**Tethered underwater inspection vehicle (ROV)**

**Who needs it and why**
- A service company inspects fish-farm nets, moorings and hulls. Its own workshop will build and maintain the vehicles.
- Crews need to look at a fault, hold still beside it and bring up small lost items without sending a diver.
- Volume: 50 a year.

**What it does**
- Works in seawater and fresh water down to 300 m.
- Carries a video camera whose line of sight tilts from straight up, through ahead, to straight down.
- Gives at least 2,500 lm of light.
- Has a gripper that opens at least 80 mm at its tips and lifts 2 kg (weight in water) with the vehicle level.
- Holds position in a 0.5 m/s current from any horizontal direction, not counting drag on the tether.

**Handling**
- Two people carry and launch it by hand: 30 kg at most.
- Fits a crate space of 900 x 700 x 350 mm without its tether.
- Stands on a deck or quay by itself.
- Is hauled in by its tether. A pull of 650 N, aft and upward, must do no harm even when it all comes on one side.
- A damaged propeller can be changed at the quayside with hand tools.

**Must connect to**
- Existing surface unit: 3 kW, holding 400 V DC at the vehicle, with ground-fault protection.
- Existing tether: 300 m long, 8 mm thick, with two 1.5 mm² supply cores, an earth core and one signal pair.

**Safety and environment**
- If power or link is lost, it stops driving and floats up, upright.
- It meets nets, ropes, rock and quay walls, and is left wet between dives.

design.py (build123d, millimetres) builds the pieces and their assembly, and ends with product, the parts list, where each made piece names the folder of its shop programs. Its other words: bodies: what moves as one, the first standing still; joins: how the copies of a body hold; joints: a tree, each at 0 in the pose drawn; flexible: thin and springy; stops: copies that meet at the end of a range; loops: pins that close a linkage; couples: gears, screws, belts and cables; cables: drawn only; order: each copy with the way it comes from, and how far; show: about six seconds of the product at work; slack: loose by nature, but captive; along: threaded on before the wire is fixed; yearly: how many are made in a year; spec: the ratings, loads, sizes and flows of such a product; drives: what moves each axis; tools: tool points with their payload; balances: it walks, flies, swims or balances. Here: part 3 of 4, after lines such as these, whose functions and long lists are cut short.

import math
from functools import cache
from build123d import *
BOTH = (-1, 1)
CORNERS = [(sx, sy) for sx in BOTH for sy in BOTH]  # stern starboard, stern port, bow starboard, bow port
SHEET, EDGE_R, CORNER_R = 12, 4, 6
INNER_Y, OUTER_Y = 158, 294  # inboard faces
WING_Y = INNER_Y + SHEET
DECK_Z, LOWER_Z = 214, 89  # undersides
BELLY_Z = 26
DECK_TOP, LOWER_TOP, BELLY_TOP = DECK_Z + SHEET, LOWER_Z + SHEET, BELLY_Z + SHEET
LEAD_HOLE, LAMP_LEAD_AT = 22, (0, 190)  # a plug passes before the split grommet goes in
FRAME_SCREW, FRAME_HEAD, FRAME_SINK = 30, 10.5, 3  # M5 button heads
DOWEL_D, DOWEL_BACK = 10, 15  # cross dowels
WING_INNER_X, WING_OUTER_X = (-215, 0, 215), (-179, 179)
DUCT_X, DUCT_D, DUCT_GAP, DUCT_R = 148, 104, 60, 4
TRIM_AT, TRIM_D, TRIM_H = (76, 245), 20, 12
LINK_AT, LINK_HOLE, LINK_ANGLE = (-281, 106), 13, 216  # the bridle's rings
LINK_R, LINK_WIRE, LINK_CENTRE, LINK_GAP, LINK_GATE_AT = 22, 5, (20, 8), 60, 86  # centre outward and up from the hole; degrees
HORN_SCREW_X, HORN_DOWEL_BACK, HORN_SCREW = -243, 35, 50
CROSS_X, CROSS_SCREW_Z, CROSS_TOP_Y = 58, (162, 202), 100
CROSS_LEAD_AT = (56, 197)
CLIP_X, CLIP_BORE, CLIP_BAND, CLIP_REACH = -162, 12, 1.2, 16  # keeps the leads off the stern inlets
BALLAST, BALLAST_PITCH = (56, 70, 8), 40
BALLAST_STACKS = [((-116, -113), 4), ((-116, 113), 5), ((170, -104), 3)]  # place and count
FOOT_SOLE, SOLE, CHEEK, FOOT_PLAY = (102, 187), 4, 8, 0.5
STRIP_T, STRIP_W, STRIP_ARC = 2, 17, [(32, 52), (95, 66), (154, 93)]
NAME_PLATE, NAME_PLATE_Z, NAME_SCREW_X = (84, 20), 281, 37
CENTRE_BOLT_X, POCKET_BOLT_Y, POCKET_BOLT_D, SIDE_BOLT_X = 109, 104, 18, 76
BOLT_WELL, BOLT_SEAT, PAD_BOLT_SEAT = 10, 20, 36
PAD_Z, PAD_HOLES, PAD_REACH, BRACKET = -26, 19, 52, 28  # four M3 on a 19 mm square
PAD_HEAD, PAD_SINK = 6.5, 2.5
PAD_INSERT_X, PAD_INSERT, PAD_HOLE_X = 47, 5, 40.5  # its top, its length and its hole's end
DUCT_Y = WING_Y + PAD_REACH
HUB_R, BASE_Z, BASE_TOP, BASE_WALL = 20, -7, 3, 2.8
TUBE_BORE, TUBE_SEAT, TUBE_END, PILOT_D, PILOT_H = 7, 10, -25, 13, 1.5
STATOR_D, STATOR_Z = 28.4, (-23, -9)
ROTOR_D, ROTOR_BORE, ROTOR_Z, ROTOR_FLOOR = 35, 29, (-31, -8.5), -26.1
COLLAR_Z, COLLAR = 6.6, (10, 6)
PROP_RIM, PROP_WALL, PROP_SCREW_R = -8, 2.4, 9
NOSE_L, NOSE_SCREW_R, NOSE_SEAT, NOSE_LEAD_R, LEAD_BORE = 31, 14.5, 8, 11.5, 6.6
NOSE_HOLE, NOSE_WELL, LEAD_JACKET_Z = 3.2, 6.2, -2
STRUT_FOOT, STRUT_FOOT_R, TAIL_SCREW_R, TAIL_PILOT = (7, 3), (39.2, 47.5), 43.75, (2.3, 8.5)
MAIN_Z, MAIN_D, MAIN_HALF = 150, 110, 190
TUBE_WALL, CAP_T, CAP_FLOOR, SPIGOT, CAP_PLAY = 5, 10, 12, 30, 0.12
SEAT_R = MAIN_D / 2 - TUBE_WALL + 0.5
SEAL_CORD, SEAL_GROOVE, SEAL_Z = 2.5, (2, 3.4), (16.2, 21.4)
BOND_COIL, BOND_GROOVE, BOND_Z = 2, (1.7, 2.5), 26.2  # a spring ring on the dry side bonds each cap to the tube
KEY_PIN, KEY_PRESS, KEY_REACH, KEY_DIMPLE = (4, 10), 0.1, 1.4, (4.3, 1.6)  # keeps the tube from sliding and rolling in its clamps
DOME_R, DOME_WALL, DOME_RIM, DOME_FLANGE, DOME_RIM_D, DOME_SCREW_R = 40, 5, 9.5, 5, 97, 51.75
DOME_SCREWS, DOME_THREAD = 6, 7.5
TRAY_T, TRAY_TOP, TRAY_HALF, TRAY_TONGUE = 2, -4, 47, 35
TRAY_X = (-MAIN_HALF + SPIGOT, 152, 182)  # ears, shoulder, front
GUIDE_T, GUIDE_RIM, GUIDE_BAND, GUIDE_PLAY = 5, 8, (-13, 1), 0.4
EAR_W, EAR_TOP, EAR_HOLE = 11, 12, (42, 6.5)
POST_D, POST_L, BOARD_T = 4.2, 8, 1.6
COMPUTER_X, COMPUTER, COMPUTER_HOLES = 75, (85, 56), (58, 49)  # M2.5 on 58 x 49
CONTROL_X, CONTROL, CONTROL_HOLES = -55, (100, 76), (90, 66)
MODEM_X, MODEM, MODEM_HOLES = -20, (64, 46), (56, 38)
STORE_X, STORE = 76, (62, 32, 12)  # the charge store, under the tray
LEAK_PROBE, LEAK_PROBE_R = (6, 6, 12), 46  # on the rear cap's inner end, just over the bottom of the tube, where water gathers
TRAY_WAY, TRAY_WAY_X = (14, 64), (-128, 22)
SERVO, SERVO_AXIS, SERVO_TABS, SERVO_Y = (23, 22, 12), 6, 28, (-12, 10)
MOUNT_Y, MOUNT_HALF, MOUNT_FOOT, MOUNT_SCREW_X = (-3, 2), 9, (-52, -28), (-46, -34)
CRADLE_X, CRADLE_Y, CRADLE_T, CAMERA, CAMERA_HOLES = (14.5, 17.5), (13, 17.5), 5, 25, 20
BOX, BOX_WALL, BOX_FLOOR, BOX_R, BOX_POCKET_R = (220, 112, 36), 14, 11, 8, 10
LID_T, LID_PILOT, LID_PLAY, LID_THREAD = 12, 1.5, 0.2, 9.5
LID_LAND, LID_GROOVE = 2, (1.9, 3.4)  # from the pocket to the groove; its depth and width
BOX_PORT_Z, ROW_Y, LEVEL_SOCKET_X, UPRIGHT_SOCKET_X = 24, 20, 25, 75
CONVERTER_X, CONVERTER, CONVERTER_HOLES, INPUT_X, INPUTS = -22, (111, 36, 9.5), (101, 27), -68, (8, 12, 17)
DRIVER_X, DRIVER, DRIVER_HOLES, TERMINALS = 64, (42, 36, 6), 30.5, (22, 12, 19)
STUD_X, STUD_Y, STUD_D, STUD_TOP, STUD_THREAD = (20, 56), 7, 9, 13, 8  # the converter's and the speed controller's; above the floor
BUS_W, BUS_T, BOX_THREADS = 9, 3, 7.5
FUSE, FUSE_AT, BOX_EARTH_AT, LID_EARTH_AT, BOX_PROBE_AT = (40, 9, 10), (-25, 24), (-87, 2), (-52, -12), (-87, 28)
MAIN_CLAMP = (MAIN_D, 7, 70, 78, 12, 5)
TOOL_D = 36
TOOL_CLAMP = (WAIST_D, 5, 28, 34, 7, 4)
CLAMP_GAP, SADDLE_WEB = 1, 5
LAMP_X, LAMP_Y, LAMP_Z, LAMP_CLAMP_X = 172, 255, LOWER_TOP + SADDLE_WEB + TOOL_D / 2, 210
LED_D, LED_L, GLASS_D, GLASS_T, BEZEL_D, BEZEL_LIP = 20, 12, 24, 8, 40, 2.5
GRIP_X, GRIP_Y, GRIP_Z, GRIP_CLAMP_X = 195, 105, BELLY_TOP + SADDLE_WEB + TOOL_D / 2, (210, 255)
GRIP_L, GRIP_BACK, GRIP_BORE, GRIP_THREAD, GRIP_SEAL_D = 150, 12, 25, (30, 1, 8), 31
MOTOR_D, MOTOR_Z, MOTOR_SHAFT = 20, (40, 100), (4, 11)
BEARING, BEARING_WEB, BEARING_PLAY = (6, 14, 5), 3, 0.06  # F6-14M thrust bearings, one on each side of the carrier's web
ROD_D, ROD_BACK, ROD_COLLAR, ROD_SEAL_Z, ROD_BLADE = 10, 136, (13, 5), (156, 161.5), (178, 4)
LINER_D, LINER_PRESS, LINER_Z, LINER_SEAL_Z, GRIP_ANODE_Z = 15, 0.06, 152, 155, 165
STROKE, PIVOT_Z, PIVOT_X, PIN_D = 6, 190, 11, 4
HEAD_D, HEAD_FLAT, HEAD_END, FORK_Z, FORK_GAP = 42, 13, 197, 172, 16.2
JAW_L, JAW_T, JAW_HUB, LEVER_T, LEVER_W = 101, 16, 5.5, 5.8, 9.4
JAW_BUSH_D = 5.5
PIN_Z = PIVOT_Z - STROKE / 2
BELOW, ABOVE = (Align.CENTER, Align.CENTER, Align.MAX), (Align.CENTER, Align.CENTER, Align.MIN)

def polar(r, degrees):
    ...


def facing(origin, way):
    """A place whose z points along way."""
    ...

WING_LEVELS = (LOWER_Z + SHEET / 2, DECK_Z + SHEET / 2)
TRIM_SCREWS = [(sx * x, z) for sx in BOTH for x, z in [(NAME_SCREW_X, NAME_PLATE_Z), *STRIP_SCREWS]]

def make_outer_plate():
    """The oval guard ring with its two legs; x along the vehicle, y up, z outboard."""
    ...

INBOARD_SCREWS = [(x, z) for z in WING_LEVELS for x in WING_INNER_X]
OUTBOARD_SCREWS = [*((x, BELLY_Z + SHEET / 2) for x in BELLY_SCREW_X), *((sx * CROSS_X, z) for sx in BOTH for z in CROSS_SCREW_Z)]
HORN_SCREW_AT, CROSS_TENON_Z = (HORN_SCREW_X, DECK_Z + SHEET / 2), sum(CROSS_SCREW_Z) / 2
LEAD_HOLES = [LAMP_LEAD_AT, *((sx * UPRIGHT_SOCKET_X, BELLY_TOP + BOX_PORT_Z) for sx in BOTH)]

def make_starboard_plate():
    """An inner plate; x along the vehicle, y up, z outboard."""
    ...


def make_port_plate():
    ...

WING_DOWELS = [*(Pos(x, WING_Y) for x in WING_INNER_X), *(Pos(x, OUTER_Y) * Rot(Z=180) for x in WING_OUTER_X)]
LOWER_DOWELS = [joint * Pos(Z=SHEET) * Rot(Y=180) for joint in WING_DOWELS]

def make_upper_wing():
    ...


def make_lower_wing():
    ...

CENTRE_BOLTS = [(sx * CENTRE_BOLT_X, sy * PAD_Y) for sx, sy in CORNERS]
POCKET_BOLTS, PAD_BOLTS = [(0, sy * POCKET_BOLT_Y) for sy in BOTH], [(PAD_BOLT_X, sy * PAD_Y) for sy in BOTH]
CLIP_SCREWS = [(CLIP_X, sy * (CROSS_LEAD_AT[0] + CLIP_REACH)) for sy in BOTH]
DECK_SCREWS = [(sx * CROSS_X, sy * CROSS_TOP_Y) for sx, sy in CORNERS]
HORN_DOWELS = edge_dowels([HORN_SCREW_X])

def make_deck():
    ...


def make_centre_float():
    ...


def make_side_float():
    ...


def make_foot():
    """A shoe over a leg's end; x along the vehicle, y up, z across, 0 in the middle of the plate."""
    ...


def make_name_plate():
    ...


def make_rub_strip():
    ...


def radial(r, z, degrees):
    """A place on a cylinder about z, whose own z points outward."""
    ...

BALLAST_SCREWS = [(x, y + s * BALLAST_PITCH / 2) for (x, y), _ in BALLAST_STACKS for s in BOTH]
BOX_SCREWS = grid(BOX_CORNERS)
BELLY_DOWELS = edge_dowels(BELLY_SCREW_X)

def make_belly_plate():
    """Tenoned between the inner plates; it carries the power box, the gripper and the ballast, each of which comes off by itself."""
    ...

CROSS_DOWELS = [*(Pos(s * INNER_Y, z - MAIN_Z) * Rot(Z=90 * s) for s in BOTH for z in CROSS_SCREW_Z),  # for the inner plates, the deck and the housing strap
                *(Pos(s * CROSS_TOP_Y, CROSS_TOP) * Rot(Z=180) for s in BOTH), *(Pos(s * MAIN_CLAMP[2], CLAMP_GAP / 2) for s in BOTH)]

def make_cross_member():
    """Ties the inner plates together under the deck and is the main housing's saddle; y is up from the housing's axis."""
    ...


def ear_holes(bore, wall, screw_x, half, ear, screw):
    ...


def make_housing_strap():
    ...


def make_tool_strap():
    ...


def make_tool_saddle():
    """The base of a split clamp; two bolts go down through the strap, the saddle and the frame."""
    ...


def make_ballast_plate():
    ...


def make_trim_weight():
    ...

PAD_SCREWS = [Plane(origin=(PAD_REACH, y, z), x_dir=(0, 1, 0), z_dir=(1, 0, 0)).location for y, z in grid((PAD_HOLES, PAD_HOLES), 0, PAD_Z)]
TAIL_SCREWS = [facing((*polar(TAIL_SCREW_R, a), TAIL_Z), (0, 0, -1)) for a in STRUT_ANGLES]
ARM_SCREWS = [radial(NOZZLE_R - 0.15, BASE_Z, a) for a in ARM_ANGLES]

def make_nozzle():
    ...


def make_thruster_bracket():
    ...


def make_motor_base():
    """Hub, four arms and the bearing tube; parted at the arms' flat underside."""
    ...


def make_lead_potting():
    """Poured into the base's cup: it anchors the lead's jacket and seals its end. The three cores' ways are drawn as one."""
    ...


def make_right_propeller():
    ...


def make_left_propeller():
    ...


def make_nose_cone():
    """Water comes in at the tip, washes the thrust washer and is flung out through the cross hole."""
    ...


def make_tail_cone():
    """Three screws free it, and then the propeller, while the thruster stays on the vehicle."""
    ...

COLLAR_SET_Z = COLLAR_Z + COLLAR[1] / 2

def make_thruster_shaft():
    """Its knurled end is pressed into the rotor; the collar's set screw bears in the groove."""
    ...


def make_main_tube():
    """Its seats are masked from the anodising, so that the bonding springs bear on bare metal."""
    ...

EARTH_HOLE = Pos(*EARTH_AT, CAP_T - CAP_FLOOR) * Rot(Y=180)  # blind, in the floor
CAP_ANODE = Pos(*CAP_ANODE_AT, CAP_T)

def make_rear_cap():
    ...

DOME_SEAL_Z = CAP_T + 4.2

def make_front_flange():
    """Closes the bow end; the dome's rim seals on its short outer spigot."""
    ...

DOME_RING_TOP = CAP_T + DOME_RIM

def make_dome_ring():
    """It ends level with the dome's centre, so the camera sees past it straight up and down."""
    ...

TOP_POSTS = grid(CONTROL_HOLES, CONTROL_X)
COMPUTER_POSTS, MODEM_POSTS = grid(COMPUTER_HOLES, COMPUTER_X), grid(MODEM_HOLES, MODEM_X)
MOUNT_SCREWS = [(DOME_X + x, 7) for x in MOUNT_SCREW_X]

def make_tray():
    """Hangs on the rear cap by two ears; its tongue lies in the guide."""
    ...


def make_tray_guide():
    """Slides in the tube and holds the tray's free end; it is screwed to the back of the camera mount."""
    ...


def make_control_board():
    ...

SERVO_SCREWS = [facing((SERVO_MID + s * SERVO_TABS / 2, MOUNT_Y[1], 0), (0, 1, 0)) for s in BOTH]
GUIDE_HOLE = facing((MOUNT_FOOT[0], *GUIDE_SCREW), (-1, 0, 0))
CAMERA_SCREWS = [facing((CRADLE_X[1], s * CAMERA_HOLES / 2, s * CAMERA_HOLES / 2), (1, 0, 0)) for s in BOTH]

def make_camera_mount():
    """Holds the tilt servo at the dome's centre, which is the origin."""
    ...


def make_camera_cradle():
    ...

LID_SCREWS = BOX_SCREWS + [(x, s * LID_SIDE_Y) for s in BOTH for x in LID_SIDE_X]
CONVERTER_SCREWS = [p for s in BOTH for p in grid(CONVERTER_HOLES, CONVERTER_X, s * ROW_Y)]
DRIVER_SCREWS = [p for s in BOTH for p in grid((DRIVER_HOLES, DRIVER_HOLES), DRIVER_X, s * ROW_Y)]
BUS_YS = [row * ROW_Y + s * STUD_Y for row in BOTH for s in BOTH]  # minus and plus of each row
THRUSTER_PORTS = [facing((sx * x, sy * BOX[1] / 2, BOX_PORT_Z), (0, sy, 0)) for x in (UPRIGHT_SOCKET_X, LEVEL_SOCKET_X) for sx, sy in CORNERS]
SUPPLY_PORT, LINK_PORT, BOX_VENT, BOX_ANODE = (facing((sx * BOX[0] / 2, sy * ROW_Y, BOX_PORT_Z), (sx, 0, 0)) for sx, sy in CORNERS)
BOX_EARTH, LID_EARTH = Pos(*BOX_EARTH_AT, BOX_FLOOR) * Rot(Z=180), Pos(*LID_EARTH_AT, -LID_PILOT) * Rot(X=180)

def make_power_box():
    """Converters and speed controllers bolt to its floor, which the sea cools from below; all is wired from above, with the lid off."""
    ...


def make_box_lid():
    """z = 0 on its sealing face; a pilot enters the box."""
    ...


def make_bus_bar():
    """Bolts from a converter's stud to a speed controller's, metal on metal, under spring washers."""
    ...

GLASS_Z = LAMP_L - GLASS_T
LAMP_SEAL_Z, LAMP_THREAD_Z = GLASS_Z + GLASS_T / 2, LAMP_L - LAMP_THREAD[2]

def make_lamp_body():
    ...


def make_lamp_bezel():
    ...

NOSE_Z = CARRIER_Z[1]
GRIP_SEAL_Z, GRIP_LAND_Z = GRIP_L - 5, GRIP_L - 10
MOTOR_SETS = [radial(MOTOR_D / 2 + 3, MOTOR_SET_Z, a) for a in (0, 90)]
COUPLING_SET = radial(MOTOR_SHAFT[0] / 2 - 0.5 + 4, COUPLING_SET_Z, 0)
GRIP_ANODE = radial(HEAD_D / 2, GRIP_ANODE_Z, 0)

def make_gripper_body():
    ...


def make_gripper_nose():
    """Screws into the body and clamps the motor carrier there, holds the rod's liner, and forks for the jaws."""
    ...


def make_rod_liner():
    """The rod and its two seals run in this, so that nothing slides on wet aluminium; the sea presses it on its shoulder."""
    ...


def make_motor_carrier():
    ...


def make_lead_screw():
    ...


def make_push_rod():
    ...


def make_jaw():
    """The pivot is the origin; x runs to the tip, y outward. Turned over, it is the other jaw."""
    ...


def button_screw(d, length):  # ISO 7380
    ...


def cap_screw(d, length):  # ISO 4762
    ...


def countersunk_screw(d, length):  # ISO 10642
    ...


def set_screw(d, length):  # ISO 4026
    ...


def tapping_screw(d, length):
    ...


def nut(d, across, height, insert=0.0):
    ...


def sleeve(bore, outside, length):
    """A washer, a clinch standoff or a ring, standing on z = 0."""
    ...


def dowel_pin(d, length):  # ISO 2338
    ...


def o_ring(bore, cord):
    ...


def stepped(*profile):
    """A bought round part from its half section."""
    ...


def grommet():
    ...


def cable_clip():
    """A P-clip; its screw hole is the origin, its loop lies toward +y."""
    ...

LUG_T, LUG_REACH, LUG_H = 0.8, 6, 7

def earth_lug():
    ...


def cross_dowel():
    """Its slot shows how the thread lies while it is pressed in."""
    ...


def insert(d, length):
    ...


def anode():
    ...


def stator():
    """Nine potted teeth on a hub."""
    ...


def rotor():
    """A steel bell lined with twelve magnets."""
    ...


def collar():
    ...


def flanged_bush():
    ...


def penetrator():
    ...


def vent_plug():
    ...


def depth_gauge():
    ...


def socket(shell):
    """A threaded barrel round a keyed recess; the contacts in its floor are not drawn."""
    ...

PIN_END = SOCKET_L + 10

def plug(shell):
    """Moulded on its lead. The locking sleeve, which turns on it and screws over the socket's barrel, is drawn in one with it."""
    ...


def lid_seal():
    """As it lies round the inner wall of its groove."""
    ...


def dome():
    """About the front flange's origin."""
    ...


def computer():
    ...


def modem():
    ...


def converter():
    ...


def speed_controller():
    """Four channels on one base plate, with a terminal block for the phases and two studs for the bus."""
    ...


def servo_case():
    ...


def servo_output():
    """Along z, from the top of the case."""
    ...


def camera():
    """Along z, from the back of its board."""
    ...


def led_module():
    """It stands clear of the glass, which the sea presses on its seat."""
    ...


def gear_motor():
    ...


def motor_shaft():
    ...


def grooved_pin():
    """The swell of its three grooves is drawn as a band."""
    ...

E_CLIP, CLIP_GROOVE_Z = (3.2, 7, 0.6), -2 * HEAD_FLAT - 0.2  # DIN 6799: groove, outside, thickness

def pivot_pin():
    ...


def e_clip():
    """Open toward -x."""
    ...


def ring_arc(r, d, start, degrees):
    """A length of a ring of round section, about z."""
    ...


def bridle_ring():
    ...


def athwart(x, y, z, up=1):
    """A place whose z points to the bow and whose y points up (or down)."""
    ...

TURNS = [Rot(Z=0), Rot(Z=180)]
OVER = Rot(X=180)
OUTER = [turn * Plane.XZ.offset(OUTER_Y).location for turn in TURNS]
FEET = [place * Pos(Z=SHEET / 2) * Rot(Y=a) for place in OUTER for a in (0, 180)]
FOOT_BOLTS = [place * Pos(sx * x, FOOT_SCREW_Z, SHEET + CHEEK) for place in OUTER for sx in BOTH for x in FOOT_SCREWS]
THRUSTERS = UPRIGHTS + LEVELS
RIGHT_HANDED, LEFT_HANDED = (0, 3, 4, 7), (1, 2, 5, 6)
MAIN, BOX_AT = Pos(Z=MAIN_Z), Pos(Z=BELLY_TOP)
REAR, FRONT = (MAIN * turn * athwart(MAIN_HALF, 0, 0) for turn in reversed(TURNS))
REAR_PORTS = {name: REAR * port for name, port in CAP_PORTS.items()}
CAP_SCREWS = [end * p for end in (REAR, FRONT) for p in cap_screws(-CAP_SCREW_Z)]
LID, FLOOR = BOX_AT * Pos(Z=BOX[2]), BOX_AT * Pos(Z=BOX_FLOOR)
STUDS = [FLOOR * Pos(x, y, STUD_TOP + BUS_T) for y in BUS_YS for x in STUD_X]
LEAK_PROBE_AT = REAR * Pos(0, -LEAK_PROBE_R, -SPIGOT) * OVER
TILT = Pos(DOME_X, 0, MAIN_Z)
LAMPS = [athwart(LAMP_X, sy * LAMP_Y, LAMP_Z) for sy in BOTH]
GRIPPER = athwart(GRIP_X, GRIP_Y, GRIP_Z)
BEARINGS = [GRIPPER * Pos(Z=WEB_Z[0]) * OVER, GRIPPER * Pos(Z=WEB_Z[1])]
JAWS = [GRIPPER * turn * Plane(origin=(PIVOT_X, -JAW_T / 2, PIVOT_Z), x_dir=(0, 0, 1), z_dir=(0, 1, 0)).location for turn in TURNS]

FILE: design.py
PIVOTS = [Pos(GRIP_X + PIVOT_Z, GRIP_Y + s * PIVOT_X, GRIP_Z + HEAD_FLAT) for s in reversed(BOTH)]
CROSS = [athwart(sx * CROSS_X - SHEET / 2, 0, MAIN_Z) for sx in BOTH]
HOUSING_CLAMPS = [athwart(sx * CROSS_X - SHEET / 2, 0, MAIN_Z, -1) for sx in BOTH]
TOOL_CLAMPS = [*(athwart(LAMP_CLAMP_X - SHEET / 2, sy * LAMP_Y, LAMP_Z) for sy in BOTH), *(athwart(x - SHEET / 2, GRIP_Y, GRIP_Z) for x in GRIP_CLAMP_X)]
TOOL_BOLTS = [place * facing((s * TOOL_CLAMP[2], -TOOL_D / 2 - SADDLE_WEB - SHEET, SHEET / 2), (0, -1, 0)) for place in TOOL_CLAMPS for s in BOTH]
LINK_EYES = [Pos(LINK_AT[0], sy * LINK_AT[1], DECK_Z + SHEET / 2) * Rot(Z=sy * LINK_ANGLE) for sy in BOTH]
LINKS = [eye * Pos(LINK_CENTRE[0], 0, LINK_CENTRE[1]) * Rot(X=90) for eye in LINK_EYES]
UPPER_WINGS, LOWER_WINGS = [Pos(Z=DECK_Z) * turn for turn in reversed(TURNS)], [Pos(Z=LOWER_TOP) * OVER, Pos(Z=LOWER_Z)]
GROMMETS = [*(facing((x, sy * INNER_Y, z), (0, sy, 0)) for sy in BOTH for x, z in LEAD_HOLES), *(place * Pos(s * CROSS_LEAD_AT[0], CROSS_LEAD_AT[1] - MAIN_Z) for place in CROSS for s in BOTH)]
CLIPS = [Pos(x, y, DECK_Z) * turn * OVER for (x, y), turn in zip(CLIP_SCREWS, reversed(TURNS))]
EARTHS = [REAR * EARTH_HOLE, BOX_AT * BOX_EARTH, LID * LID_EARTH]
POWER_INLETS, THRUSTER_SOCKETS, LINK_SOCKET = [REAR_PORTS["tether"], BOX_AT * SUPPLY_PORT], [BOX_AT * port for port in THRUSTER_PORTS], BOX_AT * LINK_PORT
LAMP_SOCKETS = [REAR_PORTS["starboard lamp"], REAR_PORTS["port lamp"], *(lamp * OVER for lamp in LAMPS)]
ANODES = [REAR * CAP_ANODE, BOX_AT * BOX_ANODE, GRIPPER * GRIP_ANODE]
FLOAT_BOLTS = CENTRE_BOLTS + POCKET_BOLTS + [(sx * SIDE_BOLT_X, sy * DUCT_Y) for sy in BOTH for sx in BOTH]
BALLAST_PLACES = [(x, y, BELLY_TOP + BALLAST[2] * k) for (x, y), count in BALLAST_STACKS for k in range(count)]
BALLAST_TOPS = [BELLY_TOP + BALLAST[2] * count for _, count in BALLAST_STACKS for _ in BOTH]
BOARD_Z = TRAY_TOP - TRAY_T + POST_L
MODEM_AT = MAIN * Pos(Z=TRAY_TOP) * OVER


def dowels(place, joints, back=DOWEL_BACK):
    return [place * joint * Pos(0, back, SHEET / 2) for joint in joints]


WING_DOWELS_AT = [p for lower, upper in zip(LOWER_WINGS, UPPER_WINGS) for p in dowels(lower, LOWER_DOWELS) + dowels(upper, WING_DOWELS)]


def clamp_screws(places, clamp):
    return [place * hole for place in places for hole in ear_holes(*clamp)]


if __name__ == "__main__":
    outer_plate, upper_wing, lower_wing, cross_member = make_outer_plate(), make_upper_wing(), make_lower_wing(), make_cross_member()
    foot, name_plate, rub_strip, ballast_plate, trim_weight = make_foot(), make_name_plate(), make_rub_strip(), make_ballast_plate(), make_trim_weight()
    nozzle, bracket, nose_cone, tail_cone, shaft = make_nozzle(), make_thruster_bracket(), make_nose_cone(), make_tail_cone(), make_thruster_shaft()
    right_propeller, left_propeller, bus_bar, jaw = make_right_propeller(), make_left_propeller(), make_bus_bar(), make_jaw()
    housing_strap, tool_strap, tool_saddle = make_housing_strap(), make_tool_strap(), make_tool_saddle()
    lamp_body, lamp_bezel, potting, frame_screw = make_lamp_body(), make_lamp_bezel(), make_lead_potting(), button_screw(5, FRAME_SCREW)
    assembly = Compound(children=[
        *[place * outer_plate for place in OUTER],  # Outer plate
        Plane.XZ.offset(INNER_Y).location * make_starboard_plate(),  # Starboard plate-1
        Plane.XZ.offset(-INNER_Y).location * make_port_plate(),  # Port plate-1
        Pos(Z=DECK_Z) * make_deck(),  # Deck-1
        Pos(Z=BELLY_Z) * make_belly_plate(),  # Belly plate-1
        *[place * upper_wing for place in UPPER_WINGS],  # Upper wing
        *[place * lower_wing for place in LOWER_WINGS],  # Lower wing
        *[place * cross_member for place in CROSS],  # Cross member
        Pos(Z=DECK_TOP) * make_centre_float(),  # Centre float-1
        *[Pos(Z=DECK_TOP) * turn * make_side_float() for turn in reversed(TURNS)],  # Side float
        *[place * foot for place in FEET],  # Foot
        *[place * Pos(0, NAME_PLATE_Z, SHEET) * name_plate for place in OUTER],  # Name plate
        *[place * Pos(Z=SHEET + STRIP_T / 2) * Rot(Y=a) * Pos(Z=-STRIP_T / 2) * rub_strip for place in OUTER for a in (0, 180)],  # Rub strip
        *[place * Pos(x, z, SHEET + STRIP_T) * button_screw(3, 12) for place in OUTER for x, z in TRIM_SCREWS],  # Strip screw
        *[place * button_screw(4, 35) for place in FOOT_BOLTS],  # Foot bolt
        *[place * Pos(Z=-SHEET - 2 * CHEEK) * OVER * nut(4, 7, 3.2, 1.8) for place in FOOT_BOLTS],  # Foot nut
        *[facing((x, sy * (INNER_Y + FRAME_SINK), z), (0, -sy, 0)) * frame_screw for sy in BOTH for x, z in INBOARD_SCREWS],  # Wing screw
        *[facing((x, sy * (WING_Y - FRAME_SINK), z), (0, sy, 0)) * frame_screw for sy in BOTH for x, z in OUTBOARD_SCREWS],  # Frame screw

        *[facing((x, sy * (OUTER_Y + SHEET - FRAME_SINK), z), (0, sy, 0)) * frame_screw for sy in BOTH for x in WING_OUTER_X for z in WING_LEVELS],  # Ring screw
        *[facing((HORN_SCREW_X, sy * (WING_Y - FRAME_SINK), HORN_SCREW_AT[1]), (0, sy, 0)) * button_screw(5, HORN_SCREW) for sy in BOTH],  # Horn screw
        *[place * cross_dowel() for place in WING_DOWELS_AT],  # Wing dowel
        *[place * cross_dowel() for place in dowels(Pos(Z=BELLY_Z), BELLY_DOWELS)],  # Belly dowel
        *[place * cross_dowel() for member in CROSS for place in dowels(member, CROSS_DOWELS)],  # Member dowel
        *[place * cross_dowel() for place in dowels(Pos(Z=DECK_Z), HORN_DOWELS, HORN_DOWEL_BACK)],  # Horn dowel
        *[Pos(x, y, DECK_TOP - FRAME_SINK) * frame_screw for x, y in DECK_SCREWS],  # Deck screw
        Pos(-CROSS_X, 0, MAIN_Z + MAIN_D / 2 - KEY_REACH) * dowel_pin(*KEY_PIN),  # Key pin-1
        *[Pos(x, y, DECK_TOP) * insert(4, 8) for x, y in PAD_BOLTS + FLOAT_BOLTS],  # Float insert
        *[Pos(x, y, DECK_TOP + seat) * sleeve(4.3, 9, 0.8) for places, seat in ((FLOAT_BOLTS, BOLT_SEAT), (PAD_BOLTS, PAD_BOLT_SEAT)) for x, y in places],  # Float washer
        *[Pos(x, y, DECK_TOP + BOLT_SEAT + 0.8) * cap_screw(4, 30) for x, y in FLOAT_BOLTS],  # Float bolt
        *[Pos(x, y, DECK_TOP + PAD_BOLT_SEAT + 0.8) * cap_screw(4, 45) for x, y in PAD_BOLTS],  # Pad bolt
        *[Pos(spot) * ballast_plate for spot in BALLAST_PLACES],  # Ballast plate
        *[Pos(x, y, BELLY_Z) * OVER * button_screw(6, 60) for x, y in BALLAST_SCREWS],  # Ballast bolt
        *[Pos(x, y, z) * nut(6, 10, 5.2, 1.8) for (x, y), z in zip(BALLAST_SCREWS, BALLAST_TOPS)],  # Ballast nut
        *[place * grommet() for place in GROMMETS],  # Grommet
        *[place * cable_clip() for place in CLIPS],  # Cable clip
        *[place * Pos(Z=2 * CLIP_BAND) * button_screw(4, 12) for place in CLIPS],  # Clip screw
        *[Pos(sx * TRIM_AT[0], sy * TRIM_AT[1], LOWER_Z - TRIM_H) * trim_weight for sy in BOTH for sx in BOTH],  # Trim weight
        *[Pos(sx * TRIM_AT[0], sy * TRIM_AT[1], LOWER_TOP) * cap_screw(5, 20) for sy in BOTH for sx in BOTH],  # Trim screw
        *[place * bridle_ring() for place in LINKS],  # Bridle ring

        *[place * nozzle for place in THRUSTERS],  # Nozzle
        *[place * bracket for place in THRUSTERS],  # Thruster bracket
        *[place * make_motor_base() for place in THRUSTERS],  # Motor base
        *[place * nose_cone for place in THRUSTERS],  # Nose cone
        *[place * tail_cone for place in THRUSTERS],  # Tail cone
        *[place * shaft for place in THRUSTERS],  # Thruster shaft
        *[THRUSTERS[k] * right_propeller for k in RIGHT_HANDED],  # Right propeller
        *[THRUSTERS[k] * left_propeller for k in LEFT_HANDED],  # Left propeller
        *[place * stator() for place in THRUSTERS],  # Stator
        *[place * potting for place in THRUSTERS],  # Lead potting
        *[place * rotor() for place in THRUSTERS],  # Rotor
        *[place * p * flanged_bush() for place in THRUSTERS for p in (Pos(Z=BASE_TOP + PILOT_H), Pos(Z=TUBE_END) * OVER)],  # Bush
        *[place * Pos(Z=COLLAR_Z - 1) * sleeve(5.3, 10, 1) for place in THRUSTERS],  # Thrust washer
        *[place * Pos(Z=COLLAR_Z) * collar() for place in THRUSTERS],  # Collar
        *[place * radial(COLLAR[0] / 2, COLLAR_SET_Z, 0) * set_screw(3, 3) for place in THRUSTERS],  # Collar screw
        *[place * Pos(s * PROP_SCREW_R, 0, ROTOR_Z[0] - PROP_WALL) * OVER * button_screw(3, 6) for place in THRUSTERS for s in BOTH],  # Propeller screw
        *[place * Pos(0, s * NOSE_SCREW_R, BASE_TOP + NOSE_SEAT) * tapping_screw(2.9, 16) for place in THRUSTERS for s in BOTH],  # Nose screw
        *[place * p * countersunk_screw(3, 10) for place in THRUSTERS for p in ARM_SCREWS],  # Arm screw
        *[place * p * Pos(Z=SHEET - PAD_SINK) * button_screw(3, 20) for place in THRUSTERS for p in PAD_SCREWS],  # Pad screw
        *[place * p * Pos(Z=PAD_INSERT_X - PAD_REACH) * insert(3, PAD_INSERT) for place in THRUSTERS for p in PAD_SCREWS],  # Pad insert
        *[place * p * Pos(Z=STRUT_FOOT[1]) * tapping_screw(2.9, 9.5) for place in THRUSTERS for p in TAIL_SCREWS],  # Tail screw

        athwart(0, 0, MAIN_Z) * make_main_tube(),  # Main tube-1
        REAR * make_rear_cap(),  # Rear cap-1
        FRONT * make_front_flange(),  # Front flange-1
        FRONT * dome(),  # Dome-1
        FRONT * make_dome_ring(),  # Dome ring-1
        FRONT * Pos(Z=DOME_SEAL_Z) * o_ring(2 * DOME_R - 3, 2),  # Dome seal-1
        *[FRONT * Pos(*polar(DOME_SCREW_R, 360 * k / DOME_SCREWS), DOME_RING_TOP) * button_screw(3, 16) for k in range(DOME_SCREWS)],  # Dome screw
        *[end * Pos(Z=-z) * o_ring(2 * (SEAT_R - SEAL_GROOVE[0]), SEAL_CORD) for end in (REAR, FRONT) for z in SEAL_Z],  # Housing seal
        *[end * Pos(Z=-BOND_Z) * ring_arc(SEAT_R - BOND_GROOVE[0] + BOND_COIL / 2, BOND_COIL, 0, 357) for end in (REAR, FRONT)],  # Bonding spring
        *[place * countersunk_screw(3, 10) for place in CAP_SCREWS],  # Cap screw
        *[place * socket("power") for place in POWER_INLETS],  # Power inlet
        POWER_INLETS[0] * plug("power"),  # Tether plug-1
        POWER_INLETS[1] * plug("power"),  # Supply plug-1
        LINK_SOCKET * socket("link"),  # Link socket-1
        LINK_SOCKET * plug("link"),  # Link plug-1
        *[place * socket("thruster") for place in THRUSTER_SOCKETS],  # Thruster socket
        *[place * plug("thruster") for place in THRUSTER_SOCKETS],  # Thruster plug
        REAR_PORTS["gripper"] * socket("gripper"),  # Gripper socket-1
        REAR_PORTS["gripper"] * plug("gripper"),  # Gripper plug-1
        *[place * socket("lamp") for place in LAMP_SOCKETS],  # Lamp socket
        *[place * plug("lamp") for place in LAMP_SOCKETS],  # Lamp plug
        *[place * penetrator() for place in (REAR_PORTS["link"], REAR_PORTS["supply"], GRIPPER * OVER)],  # Penetrator
        *[place * vent_plug() for place in (REAR_PORTS["vent"], BOX_AT * BOX_VENT)],  # Vent plug
        REAR_PORTS["depth"] * depth_gauge(),  # Depth gauge-1
        *[place * anode() for place in ANODES],  # Anode
        *[place * Box(*LEAK_PROBE, align=ABOVE) for place in (LEAK_PROBE_AT, FLOOR * Pos(*BOX_PROBE_AT, LEAK_PROBE[1] / 2) * Rot(X=90) * Pos(Z=-LEAK_PROBE[2] / 2))],  # Leak probe
        *[place * earth_lug() for place in EARTHS],  # Earth lug
        *[place * Pos(Z=LUG_T) * button_screw(3, 6) for place in EARTHS],  # Earth screw
        MAIN * make_tray(),  # Tray-1
        TILT * athwart(MOUNT_FOOT[0] - GUIDE_T, 0, 0) * make_tray_guide(),  # Tray guide-1
        TILT * GUIDE_HOLE * Pos(Z=GUIDE_T) * tapping_screw(2.9, 13),  # Guide screw-1
        *[MAIN * facing((TRAY_X[0] + TRAY_T, s * EAR_HOLE[0], EAR_HOLE[1]), (1, 0, 0)) * cap_screw(3, 8) for s in BOTH],  # Tray screw
        *[place * sleeve(3, POST_D, POST_L) for place in (*(MAIN * Pos(x, y, TRAY_TOP - TRAY_T) for x, y in TOP_POSTS), *(MODEM_AT * Pos(x, y) for x, y in MODEM_POSTS))],  # Board post
        *[MAIN * Pos(x, y, TRAY_TOP - TRAY_T) * sleeve(2.5, POST_D, POST_L) for x, y in COMPUTER_POSTS],  # Computer post
        *[MAIN * Pos(x, y, TRAY_TOP - TRAY_T) * OVER * stepped((1.5, -0.9), (POST_D / 2, -0.9), (POST_D / 2, 0), (3.15, 0), (3.15, 1.5), (1.5, 1.5)) for x, y in MOUNT_SCREWS],  # Tray nut
        MAIN * Pos(CONTROL_X, 0, BOARD_Z) * make_control_board(),  # Control board-1
        MAIN * Pos(COMPUTER_X, 0, BOARD_Z) * computer(),  # Computer-1
        MODEM_AT * Pos(MODEM_X, 0, POST_L) * modem(),  # Modem-1
        MAIN * Pos(STORE_X, 0, TRAY_TOP - TRAY_T) * OVER * Box(*STORE, align=ABOVE),  # Charge store-1
        *[place * button_screw(3, 6) for place in (*(MAIN * Pos(x, y, BOARD_Z + BOARD_T) for x, y in TOP_POSTS), *(MODEM_AT * Pos(x, y, POST_L + BOARD_T) for x, y in MODEM_POSTS))],  # Board screw
        *[MAIN * Pos(x, y, BOARD_Z + BOARD_T) * cap_screw(2.5, 6) for x, y in COMPUTER_POSTS],  # Computer screw
        TILT * make_camera_mount(),  # Camera mount-1
        *[MAIN * Pos(x, y, TRAY_TOP + 6) * button_screw(3, 10) for x, y in MOUNT_SCREWS],  # Mount screw
        TILT * servo_case(),  # Servo case-1
        TILT * facing((0, SERVO_Y[1], 0), (0, 1, 0)) * servo_output(),  # Servo output-1
        *[TILT * p * Pos(Z=2) * tapping_screw(2.2, 6.5) for p in SERVO_SCREWS],  # Servo screw
        TILT * make_camera_cradle(),  # Camera cradle-1
        TILT * facing((0, CRADLE_Y[1], 0), (0, 1, 0)) * cap_screw(2, 6),  # Cradle screw-1
        TILT * athwart(CRADLE_X[1], 0, 0) * camera(),  # Camera-1
        *[TILT * p * Pos(Z=BOARD_T) * tapping_screw(2.2, 6.5) for p in CAMERA_SCREWS],  # Camera screw
        *[place * housing_strap for place in HOUSING_CLAMPS],  # Housing strap
        *[place * cap_screw(5, 35) for place in clamp_screws(HOUSING_CLAMPS, MAIN_CLAMP)],  # Housing clamp screw

        BOX_AT * make_power_box(),  # Power box-1
        LID * make_box_lid(),  # Box lid-1
        LID * Pos(Z=SEAL_CORD / 2 - LID_GROOVE[0]) * lid_seal(),  # Lid seal-1
        *[LID * Pos(x, y, LID_T) * button_screw(4, 20) for x, y in LID_SCREWS],  # Lid screw
        *[Pos(x, y, BELLY_Z) * OVER * button_screw(5, 25) for x, y in BOX_SCREWS],  # Box screw
        *[FLOOR * Pos(CONVERTER_X, s * ROW_Y) * converter() for s in BOTH],  # Converter
        *[FLOOR * Pos(x, y, CONVERTER[2]) * button_screw(3, 16) for x, y in CONVERTER_SCREWS],  # Converter screw
        *[FLOOR * Pos(DRIVER_X, s * ROW_Y) * speed_controller() for s in BOTH],  # Speed controller
        *[FLOOR * Pos(x, y, DRIVER[2]) * button_screw(3, 12) for x, y in DRIVER_SCREWS],  # Driver screw
        *[FLOOR * Pos(sum(STUD_X) / 2, y, STUD_TOP) * bus_bar for y in BUS_YS],  # Bus bar
        *[place * sleeve(4.3, 9, 0.5) for place in STUDS],  # Stud washer
        *[place * Pos(Z=0.5) * button_screw(4, 10) for place in STUDS],  # Stud screw
        FLOOR * Pos(*FUSE_AT, CONVERTER[2]) * Box(*FUSE, align=ABOVE),  # Link fuse-1

        *[place * lamp_body for place in LAMPS],  # Lamp body
        *[place * led_module() for place in LAMPS],  # LED module
        *[place * Pos(Z=LAMP_SEAL_Z) * o_ring(GLASS_D - 1, 2) for place in LAMPS],  # Lamp seal
        *[place * Pos(Z=GLASS_Z) * sleeve(0, GLASS_D, GLASS_T) for place in LAMPS],  # Lamp glass
        *[place * lamp_bezel for place in LAMPS],  # Lamp bezel
        *[place * tool_saddle for place in TOOL_CLAMPS],  # Tool saddle
        *[place * tool_strap for place in TOOL_CLAMPS],  # Tool strap
        *[place * sleeve(4.3, 9, 0.8) for place in TOOL_BOLTS],  # Tool washer
        *[place * cap_screw(4, 50) for place in clamp_screws(TOOL_CLAMPS, TOOL_CLAMP)],  # Tool bolt
        *[place * Pos(Z=0.8) * nut(4, 7, 3.2, 1.8) for place in TOOL_BOLTS],  # Tool nut

        GRIPPER * make_gripper_body(),  # Gripper body-1
        GRIPPER * make_gripper_nose(),  # Gripper nose-1
        GRIPPER * Pos(Z=GRIP_SEAL_Z) * o_ring(GRIP_SEAL_D - 3, 2),  # Nose seal-1
        GRIPPER * make_motor_carrier(),  # Motor carrier-1
        GRIPPER * gear_motor(),  # Gear motor-1
        GRIPPER * motor_shaft(),  # Gear motor shaft-1
        *[GRIPPER * p * set_screw(3, 3) for p in MOTOR_SETS],  # Carrier screw
        GRIPPER * make_lead_screw(),  # Lead screw-1
        GRIPPER * COUPLING_SET * set_screw(3, 4),  # Coupling screw-1
        *[place * Pos(Z=BEARING[2] / 2 + 0.02) * sleeve(BEARING[0], BEARING[1] - 0.2, BEARING[2] / 2 - 0.02) for place in BEARINGS],  # Bearing race
        *[place * sleeve(BEARING[0] + 0.2, BEARING[1], BEARING[2] / 2) for place in BEARINGS],  # Bearing seat
        GRIPPER * Pos(Z=NOSE_Z) * nut(6, 10, 5.2, 1.8),  # Bearing nut-1
        GRIPPER * make_push_rod(),  # Push rod-1
        *[GRIPPER * Pos(Z=z) * o_ring(7.5, 1.5) for z in ROD_SEAL_Z],  # Rod seal
        GRIPPER * make_rod_liner(),  # Rod liner-1
        GRIPPER * Pos(Z=LINER_SEAL_Z) * o_ring(12.5, 1.5),  # Liner seal-1
        GRIPPER * facing((0, 0, PIN_Z), (0, 1, 0)) * grooved_pin(),  # Cross pin-1
        *[place * jaw for place in JAWS],  # Jaw
        *[place * Pos(Z=z) * sleeve(PIN_D + 0.06, JAW_BUSH_D + 0.04, JAW_T / 2) for place in JAWS for z in (0, JAW_T / 2)],  # Jaw bush
        *[place * pivot_pin() for place in PIVOTS],  # Pivot pin
        *[place * Pos(Z=CLIP_GROOVE_Z - E_CLIP[2]) * e_clip() for place in PIVOTS],  # Pivot clip
    ])


def at(place, *point):
    return [round(v, 3) for v in (place * Pos(*point) if point else place).position]


def way(place, *direction):
    return [round(v, 5) for v in (place * Pos(*direction)).position - place.position]


def copies(piece, count, batch=0):
    """The names of one batch of a piece's copies."""
    return [f"{piece}-{batch * count + k + 1}" for k in range(count)]


def one(piece, k=0):
    return f"{piece}-{k + 1}"


def put(names, direction=None, travel=0, **how):
    step = {"put": [names] if isinstance(names, str) else names, **how}
    return step | {"from": list(direction), "travel": travel} if direction else step


def seal(names):
    return put(names, in_place="opened")


def drive_in(names, places, travel):
    """Screws that each go in along their own axis."""
    return [put(name, way(place, 0, 0, 1), travel) for name, place in zip(names, places)]


def group(name, *steps):
    return {"group": name, "steps": list(steps)}


UP, DOWN, BOW, STERN, PORT, STARBOARD = (0, 0, 1), (0, 0, -1), (1, 0, 0), (-1, 0, 0), (0, 1, 0), (0, -1, 0)
THRUSTER_NAMES = [f"{kind} {end} {side}" for kind in ("vertical", "horizontal") for end in ("stern", "bow") for side in ("starboard", "port")]
LINK_NAMES = ["starboard bridle ring", "port bridle ring"]


def propeller_of(k):
    return one("Right propeller", RIGHT_HANDED.index(k)) if k in RIGHT_HANDED else one("Left propeller", LEFT_HANDED.index(k))


def thruster_steps(k):
    place = THRUSTERS[k]
    nose, tail, (top_bush, low_bush) = way(place, 0, 0, 1), way(place, 0, 0, -1), copies("Bush", 2, k)
    return [
        group(f"rotor {k + 1}", put(one("Rotor", k)), put(one("Thruster shaft", k), nose, 30), put(propeller_of(k), tail, 30), put(copies("Propeller screw", 2, k), tail, 10)),
        group(f"nozzle {k + 1}", put(one("Nozzle", k)), put(copies("Pad insert", 4, k), way(place, 1, 0, 0), 10)),
        group(f"thruster {k + 1}", put(one("Motor base", k)), put(top_bush, nose, 10), put(one("Stator", k), tail, 25), put(one("Lead potting", k), in_place="poured"), put(low_bush, tail, 10), put(f"@rotor {k + 1}", tail, 50),
              put(one("Thrust washer", k), nose, 12), put(one("Collar", k), nose, 12), put(one("Collar screw", k), way(place, 1, 0, 0), 20), put(one("Nose cone", k), nose, 15), put(copies("Nose screw", 2, k), nose, 40),
              put(f"@nozzle {k + 1}", tail, 45), *drive_in(copies("Arm screw", 4, k), [place * p for p in ARM_SCREWS], 15), put(one("Tail cone", k), tail, 20), put(copies("Tail screw", 3, k), tail, 20))]


def cap_steps(k):
    return drive_in(copies("Cap screw", 4, k), CAP_SCREWS[4 * k:], 15)


HOUSING_STEPS = [
    group("cradle", put("Camera cradle-1"), put("Camera-1", BOW, 10), put(copies("Camera screw", 2), BOW, 20)),
    group("camera", put("Camera mount-1"), put(["Servo case-1", "Servo output-1"], PORT, 25), put(copies("Servo screw", 2), PORT, 20), put("@cradle", PORT, 40), put("Cradle screw-1", PORT, 10),
          put("Tray guide-1", STERN, 10), put("Guide screw-1", STERN, 20)),
    group("tray", put("Tray-1"), put(copies("Board post", 4) + copies("Computer post", 4) + copies("Tray nut", 2), DOWN, 12), put(copies("Board post", 4, 1), UP, 12),
          put(["Control board-1", "Computer-1"], UP, 20), put(copies("Board screw", 4) + copies("Computer screw", 4), UP, 25), put(["Modem-1", "Charge store-1"], DOWN, 10), put(copies("Board screw", 4, 1), DOWN, 25),
          put("@camera", BOW, 35), put(copies("Mount screw", 2), UP, 25)),
    group("bow end", put("Front flange-1"), seal([*copies("Housing seal", 2, 1), "Bonding spring-2", "Dome seal-1"]), put("Dome-1", BOW, 15), put("Dome ring-1", BOW, 60), put(copies("Dome screw", DOME_SCREWS), BOW, 55)),
    group("main housing", put("Rear cap-1"), seal([*copies("Housing seal", 2), "Bonding spring-1"]), put(copies("Penetrator", 2), STERN, 45),
          put(["Power inlet-1", *copies("Lamp socket", 2), "Gripper socket-1", "Depth gauge-1"], STERN, 45), put(["Vent plug-1", "Anode-1"], STERN, 45), put(["Leak probe-1", "Earth lug-1"], BOW, 32), put("Earth screw-1", BOW, 38),
          put("@tray", BOW, 20), put(copies("Tray screw", 2), BOW, 15), put("Main tube-1", BOW, 440), *cap_steps(0), put("@bow end", BOW, 90), *cap_steps(1))]
BOX_STEPS = [
    group("lid", put("Box lid-1"), put("Earth lug-3", DOWN, 10), put("Earth screw-3", DOWN, 15)),
    group("power box", put("Power box-1"), *drive_in(copies("Thruster socket", 8), THRUSTER_SOCKETS, 15), put(["Power inlet-2", "Link socket-1"], STERN, 15), put(["Vent plug-2", "Anode-2"], BOW, 15),
          put([*copies("Converter", 2), *copies("Speed controller", 2), "Earth lug-2", "Leak probe-2"], UP, 30), put([*copies("Converter screw", 8), *copies("Driver screw", 8), "Earth screw-2", "Link fuse-1"], UP, 35),
          put(copies("Bus bar", 4), UP, 15), put(copies("Stud washer", 8), UP, 15), put(copies("Stud screw", 8), UP, 20), seal("Lid seal-1"), put("@lid", UP, 15), put(copies("Lid screw", len(LID_SCREWS)), UP, 25))]
GRIPPER_STEPS = [
    group("screw drive", put(["Gear motor-1", "Gear motor shaft-1"]), put("Lead screw-1", BOW, 15), *drive_in(["Coupling screw-1"], [GRIPPER * COUPLING_SET], 12), put(["Bearing race-1", "Bearing seat-1"], BOW, 35),
          put("Motor carrier-1", BOW, 70), *drive_in(copies("Carrier screw", 2), [GRIPPER * p for p in MOTOR_SETS], 8), put(["Bearing race-2", "Bearing seat-2"], BOW, 30), put("Bearing nut-1", BOW, 25),
          put("Push rod-1", BOW, 15), seal(copies("Rod seal", 2))),
    group("liner", put("Rod liner-1"), seal("Liner seal-1")),
    *(group(f"jaw {k + 1}", put(one("Jaw", k)), *(put(one("Jaw bush", 2 * k + n), way(JAWS[k], 0, 0, end), 10) for n, end in enumerate(BOTH))) for k in range(2)),
    group("gripper", put("Gripper nose-1"), seal("Nose seal-1"), put("@liner", BOW, 50), put("@screw drive", STERN, 70), put("Gripper body-1", STERN, 115), put("Penetrator-3", STERN, 15), put("Anode-3", PORT, 10),
          put("@jaw 1", PORT, 40), put("@jaw 2", STARBOARD, 40), put("Cross pin-1", UP, 25), put(copies("Pivot pin", 2), UP, 32), put(copies("Pivot clip", 2), BOW, 12))]


def tool_clamp_steps(ks, tool):
    washers, bolts, nuts = ([n for k in ks for n in copies(piece, 2, k)] for piece in ("Tool washer", "Tool bolt", "Tool nut"))
    return [put([one("Tool saddle", k) for k in ks], UP, 30), put(tool, UP, 30), put([one("Tool strap", k) for k in ks], UP, 30), put(bolts, UP, 55), put(washers, DOWN, 10), put(nuts, DOWN, 15)]


def side_steps(s):
    """An inner plate with its wings, lamp and vertical thrusters, and the guard ring that goes outside it."""
    side, out, inward = ("starboard", "port")[s], (STARBOARD, PORT)[s], (PORT, STARBOARD)[s]
    uprights = [step for k in (s, s + 2) for step in (put(f"@thruster {k + 1}", UP, 150), put(one("Thruster bracket", k), UP, 100), put(copies("Pad screw", 4, k), inward, 25))]
    return [
        group(f"{side} lamp", put(one("Lamp body", s)), put(one("Lamp socket", 2 + s), STERN, 15), put(one("LED module", s), BOW, 25), seal(one("Lamp seal", s)), put(one("Lamp glass", s), BOW, 12), put(one("Lamp bezel", s), BOW, 15)),
        group(f"{side} lower wing", put(one("Lower wing", s)), put(copies("Wing dowel", 5, 2 * s), (UP, DOWN)[s], 15), put(copies("Trim weight", 2, s), DOWN, 10), put(copies("Trim screw", 2, s), UP, 25),
              *tool_clamp_steps([s], f"@{side} lamp"), put(one("Lamp plug", 2 + s), STERN, 15)),
        group(f"{side} upper wing", put(one("Upper wing", s)), put(copies("Wing dowel", 5, 2 * s + 1) + copies("Float insert", 2, 4 + s), UP, 15)),
        group(f"{side} side", put(f"{side.title()} plate-1"), put(f"@{side} lower wing", out, 20), put(f"@{side} upper wing", out, 20), put(copies("Wing screw", 6, s), inward, 35), *uprights),
        group(f"{side} ring", put(one("Outer plate", s)), put(copies("Foot", 2, s), DOWN, 60), put([one("Name plate", s), *copies("Rub strip", 2, s)], out, 15),
              put(copies("Foot bolt", 6, s) + copies("Strip screw", 6, s), out, 40), put(copies("Foot nut", 6, s), inward, 12))]


BALLAST_BOLTS = len(BALLAST_SCREWS)
FRAME_STEPS = [
    group("belly", put("Belly plate-1"), put(copies("Belly dowel", 6), UP, 15), put("@power box", UP, 20), put(copies("Box screw", 4), DOWN, 30), *tool_clamp_steps([2, 3], "@gripper"),
          *(put(name, UP, 10) for name in copies("Ballast plate", len(BALLAST_PLACES))), put(copies("Ballast bolt", BALLAST_BOLTS), DOWN, 65), put(copies("Ballast nut", BALLAST_BOLTS), UP, 30)),
    group("cross member 1", put("Cross member-1"), put(copies("Member dowel", 8), BOW, 16), put("Key pin-1", UP, 15)),
    group("cross member 2", put("Cross member-2"), put(copies("Member dowel", 8, 1), BOW, 16)),
    group("deck", put("Deck-1"), put(copies("Horn dowel", 2) + copies("Float insert", 8), UP, 15), put("@cross member 1", DOWN, 10), put("@cross member 2", DOWN, 10), put(copies("Deck screw", 4), UP, 35),
          put(copies("Cable clip", 2), DOWN, 10), put(copies("Clip screw", 2), DOWN, 20), put("@main housing", DOWN, 70), put(copies("Housing strap", 2), DOWN, 70), put(copies("Housing clamp screw", 4), DOWN, 40),
          put(copies("Thruster bracket", 4, 1), DOWN, 10), *(put(f"@thruster {k + 1}", DOWN, 130) for k in range(4, 8)), put(copies("Pad screw", 16, 1), UP, 25)),
    put("@starboard side"), put("@belly", PORT, 420), put("@deck", PORT, 420), put([*copies("Frame screw", 7), "Horn screw-1"], STARBOARD, 55), put("@port side", PORT, 30), put([*copies("Frame screw", 7, 1), "Horn screw-2"], PORT, 55),
    # Every lead has a plug on one end at least. The plugs go through the plates' holes, and the split grommets close these afterwards
    *(put(one("Thruster plug", k), way(place, 0, 0, 1), 130 if k < 4 else 15) for k, place in enumerate(THRUSTER_SOCKETS)),
    put(["Supply plug-1", "Link plug-1"], STERN, 15), put(["Gripper plug-1", *copies("Lamp plug", 2), "Tether plug-1"], STERN, 15),
    put(copies("Grommet", 3), STARBOARD, 16), put(copies("Grommet", 3, 1), PORT, 16), put(copies("Grommet", 10)[6:], BOW, 16),
    put(copies("Side float", 2), UP, 90), put("@starboard ring", STARBOARD, 30), put(copies("Ring screw", 4), STARBOARD, 35), put("@port ring", PORT, 30), put(copies("Ring screw", 4, 1), PORT, 35),
    put("Centre float-1", UP, 90), put(copies("Float washer", 12), UP, 70), put(copies("Float bolt", 10) + copies("Pad bolt", 2), UP, 95),
    put(copies("Bridle ring", 2), in_place="opened")]  # its gate is screwed back to pass the horn


def lead(d, finish, *corners, first="frame"):
    """A cable along straight runs between its corners, bent as widely as they allow, up to five diameters."""
    points = [Vector(*c) for c in corners]
    runs = [b - a for a, b in zip(points, points[1:])]
    turns = [0, *(math.tan(math.radians(a.get_angle(b)) / 2) for a, b in zip(runs, runs[1:])), 0]
    room = [run.length / max(a + b, 1e-6) for run, a, b in zip(runs, turns, turns[1:])]
    through = [(points[0], runs[0])]
    for k in range(1, len(runs)):
        back = min(5 * d, room[k - 1], room[k]) * turns[k]
        for spot, run in ((points[k] - runs[k - 1].normalized() * back, runs[k - 1]), (points[k] + runs[k].normalized() * back, runs[k])):
            if (spot - through[-1][0]).length > 1 and (spot - points[-1]).length > 1:
                through.append((spot, run))
    through.append((points[-1], runs[-1]))
    bodies = [first] + ["frame"] * (len(through) - 1)
    return {"d": d, "finish": finish, "through": [[body, [round(v, 2) for v in p], [round(v, 3) for v in run.normalized()]] for body, (p, run) in zip(bodies, through)]}


BLACK, YELLOW, PALE, RED, SHEATH = "black rubber", "#f2e23a rubber", "#dfe58a rubber", "red plastic", "grey plastic"


def thruster_lead(k):
    """From a stator's potted tails, out through the nose cone, to its own socket on the power box."""
    (sx, sy), (x, _, z) = CORNERS[k % 4], at(THRUSTER_SOCKETS[k])
    nose = [at(THRUSTERS[k], -NOSE_LEAD_R, 0, h) for h in (LEAD_JACKET_Z, BASE_TOP + NOSE_SEAT, 52 if k < 4 else BASE_TOP + NOSE_L)]
    if k < 4:
        between = [(sx * DUCT_X, sy * DUCT_Y, z), (x, sy * (WING_Y + 32), z)]
    else:
        between = [(nose[-1][0] - sx * 10, nose[-1][1], 100), (sx * 120, sy * 112, 100), (x, sy * 145, z)]
    return lead(6, BLACK, *nose, *between, at(THRUSTER_SOCKETS[k], 0, 0, PIN_END))

def through_clip(y):
    z = DECK_Z - CLIP_BAND - CLIP_BORE / 2
    return [(-85, y, CROSS_LEAD_AT[1]), (CLIP_X + 25, y, z), (CLIP_X - 40, y, z)]


def lamp_lead(s):
    sy, port = BOTH[s], LAMP_SOCKETS[s]
    y, z = sy * (CROSS_LEAD_AT[0] - 3), CROSS_LEAD_AT[1]
    return lead(5, YELLOW, at(LAMP_SOCKETS[2 + s], 0, 0, PIN_END), (85, sy * LAMP_Y, LAMP_Z), (0, sy * 205, LAMP_LEAD_AT[1]), (0, sy * 130, LAMP_LEAD_AT[1]), (0, y, z - 12), (-44, y, z), *through_clip(y), (-262, sy * 68, z),
                (-298, sy * 52, 186), at(port, 0, 0, 92), at(port, 0, 0, PIN_END))


def inside(port, reach=0):
    """A point on a port's axis inside the main housing."""
    return at(REAR_PORTS[port], 0, 0, -CAP_FLOOR - reach)


# The control board's plugs, on the board; the gripper's is of a series of its own, so that no lamp lead enters it
PLUGS = {"link": (-42, -19.5), "starboard lamp": (-42, -6), "port lamp": (-42, 3), "gripper": (-42, 12), "depth": (-42, 22.5), "leak": (-31, 30), "computer": (43, 18), "modem": (43, 0), "store": (43, -9), "servo": (43, -18)}


def to_plug(name, rise):
    x, y = PLUGS[name]
    return [(CONTROL_X + x, y, MAIN_Z + BOARD_Z + BOARD_T + h) for h in (rise, 0)]


def from_below(port, name, rise, dip=0):
    """From a lower port, up through the tray's opening, to a plug of the control board."""
    y, z = PLUGS[name][1], inside(port)[2] - dip
    return [inside(port, 14), (TRAY_WAY_X[0], y, z), (TRAY_WAY_X[0], y, to_plug(name, rise)[0][2]), *to_plug(name, rise)]


def wires(d, finishes, *corners, beside=PORT):
    """Single cores that run side by side."""
    return [lead(d, finish, *(Vector(*c) + Vector(beside) * 1.1 * d * (k - (len(finishes) - 1) / 2) for c in corners)) for k, finish in enumerate(finishes)]


POWER, PAIR, SERVO_CORES = (RED, "black plastic"), ("blue plastic", "white plastic"), ("brown plastic", RED, "orange plastic")
LOOP_AT, LOOP_R = Vector(-383, -45, 191), 36
TETHER_LOOP = [tuple(LOOP_AT + Vector(1, 0, 0) * u + Vector(0, 0.7, 0.7) * v + Vector(0, -0.7, 0.7) * 1.3 * k) for k, (u, v) in enumerate(polar(LOOP_R, 112.5 + 45 * k) for k in range(8))]
LOOP_TIE = [(LOOP_AT.X, -19 + u, 220 + v) for u, v in (polar(15, 45 * k) for k in range(9))]
SPLICE, BRIDLE_KNOT, GRIP_EYE, SLEEVE_ENDS, TETHER_END = ((-383, -5, 231), (-414, 0, 312)), (-392, -8, 304), (-420, -8, 336), ((-502, 0, 473), (-523, 0, 522)), (-545, 0, 600)
PHASES, EARTH = ("yellow plastic", "blue plastic", "white plastic"), "#9bc53d plastic"
PHASE_D, JACKET_IN = 2.2, 5  # a 1.5 mm2 core in thin ETFE; how far the supply lead stays sheathed inside the housing
IN_WALL, STUD_HEAD = BOX[0] / 2 - CAP_FLOOR, BOX_FLOOR + STUD_TOP + BUS_T + 2.7
SUPPLY_END, LINK_END = ((-IN_WALL, s * ROW_Y, BOX_PORT_Z) for s in BOTH)
LINK_PARTS, FUSE_Z = (10 - IN_WALL, ROW_Y, BOX_PORT_Z), BOX_FLOOR + CONVERTER[2] + FUSE[2] / 2


def in_box(*points):
    return [at(BOX_AT, *point) for point in points]


def motor_tails(place):
    """The jacket stops short of the rotor; its three cores go on to the windings, well inside the rotor's rim."""
    spots = [polar(PHASE_D * 0.6, 120 * k) for k in range(3)]
    return [lead(PHASE_D, finish, at(place, x - NOSE_LEAD_R, y, LEAD_JACKET_Z), at(place, x + 0.8 - NOSE_LEAD_R, y, STATOR_Z[1])) for (x, y), finish in zip(spots, PHASES)]


def phases(port):
    """From a thruster's socket along the box's wall to the terminal block of that side."""
    x, y, z = at(port, 0, 0, -CAP_FLOOR)
    side, rank = math.copysign(1, y), (-UPRIGHT_SOCKET_X, -LEVEL_SOCKET_X, LEVEL_SOCKET_X, UPRIGHT_SOCKET_X).index(x)
    lane, end = side * (33 + 2.4 * rank), UPRIGHT_SOCKET_X - 3.2 * (3 - rank)
    along = [(x, lane, z + 2.5), (end, lane, z + 2.5)] if x < end else []
    return wires(PHASE_D, PHASES, *in_box((x, y, z), *along, (end, side * (ROW_Y + TERMINALS[1] / 2), z + 2.5)), beside=UP)


def earth(port, lug, start=0):
    """The earth core from a port of the rear cap to its lug."""
    return lead(2, EARTH, *(at(port, 0, 0, -CAP_FLOOR - h) for h in (start, 21)), *(at(lug, 0, LUG_REACH, h) for h in (21, LUG_H)))


def bridle_leg(s, *onward):
    """Rope, with an eye spliced round the ring."""
    spot = lambda out, side=0: at(LINKS[s], *polar(LINK_R + out, 30), side)
    return [lead(4, YELLOW, spot(40), spot(10, 6.5), spot(-5, 6.5), spot(-5, -6.5), spot(10, -6.5), spot(40), first=LINK_NAMES[s]), lead(5, YELLOW, spot(40), BRIDLE_KNOT, *onward)]


# Rails
#   400 V DC, 6.5 A: from the 3 kW surface unit, behind its ground-fault interrupter and the stop button, which cuts every drive. 300 m of 1.5 mm2 cores lose 300 W and 46 V, which it makes up.
#       Tether plug -> inlet of the rear cap -> jumper -> supply lead -> its plug -> inlet of the power box -> the input fuses of two converters. The live half of each pair has the female contacts.
#   Earth: the tether's third core -> a lug on the rear cap -> supply lead -> a lug on the box's floor, to which the converters are bolted -> bonding lead -> a lug on the lid.
#       The lugs' seats and threads are masked from the anodising; spring rings bond the tube and the front flange. All these joints are dry. A zinc anode guards each housing and the gripper.
#   15 V, 2 x 120 A: each converter -> two bus bars -> a four-channel speed controller (30 A a channel) -> four sockets (25 A) -> three-core thruster leads. The two minus bars are tied.
#       A thruster takes 16.5 A at 0.5 N m and 20 A at 0.6 N m and full speed (72 %), so a converter gives 85 A at most: 165 A in all, 2600 W from the tether.
#   15 V, 5 A: port bus bars -> link fuse -> link lead -> control board's fuse -> lamp switch (two lamp leads, 1 A each), gripper bridge (gripper lead, 1 A) and modem.
#       The charge store fills through a resistor. When the 15 V fails it feeds the controller, the depth gauge and the gripper bridge until the jaws are open; a diode bars the rest.
#   5 V, 3 A: control board -> computer -> camera; control board -> tilt servo.  3.3 V: control board -> controller, attitude sensor, depth gauge, two leak probes side by side, bus driver.
# Signals
#   Tether pair -> modem -> computer -> control board -> CAN pair in the link lead -> speed controllers, which stop 2.5 s after the last command. There are no brakes and no encoders.
#   The link lead's third pair brings the power box's leak probe to the control board.
# Leads end at the middle of their plug or socket, not at single pins, and the boards' mating plugs are not drawn
CABLES = [
    *(thruster_lead(k) for k in range(8)),
    *(core for place in THRUSTERS for core in motor_tails(place)),
    *(lamp_lead(s) for s in range(2)),
    lead(5, BLACK, at(GRIPPER, 0, 0, MOTOR_Z[0]), (155, GRIP_Y, GRIP_Z), (118, GRIP_Y - 25, 112), (100, CROSS_LEAD_AT[0] + 3, CROSS_LEAD_AT[1]), *through_clip(CROSS_LEAD_AT[0] + 3), (-262, 80, 198),
         (-322, 48, 178), at(REAR_PORTS["gripper"], 0, 0, 105), at(REAR_PORTS["gripper"], 0, 0, PIN_END)),
    lead(6, YELLOW, inside("supply", JACKET_IN), at(REAR_PORTS["supply"], 0, 0, 52), at(POWER_INLETS[1], 0, 0, 142), at(POWER_INLETS[1], 0, 0, PIN_END)),
    lead(5, BLACK, at(LINK_SOCKET, 0, 0, PIN_END), at(LINK_SOCKET, 0, 0, 138), at(REAR_PORTS["link"], 0, 0, 48), *from_below("link", "link", 24)),
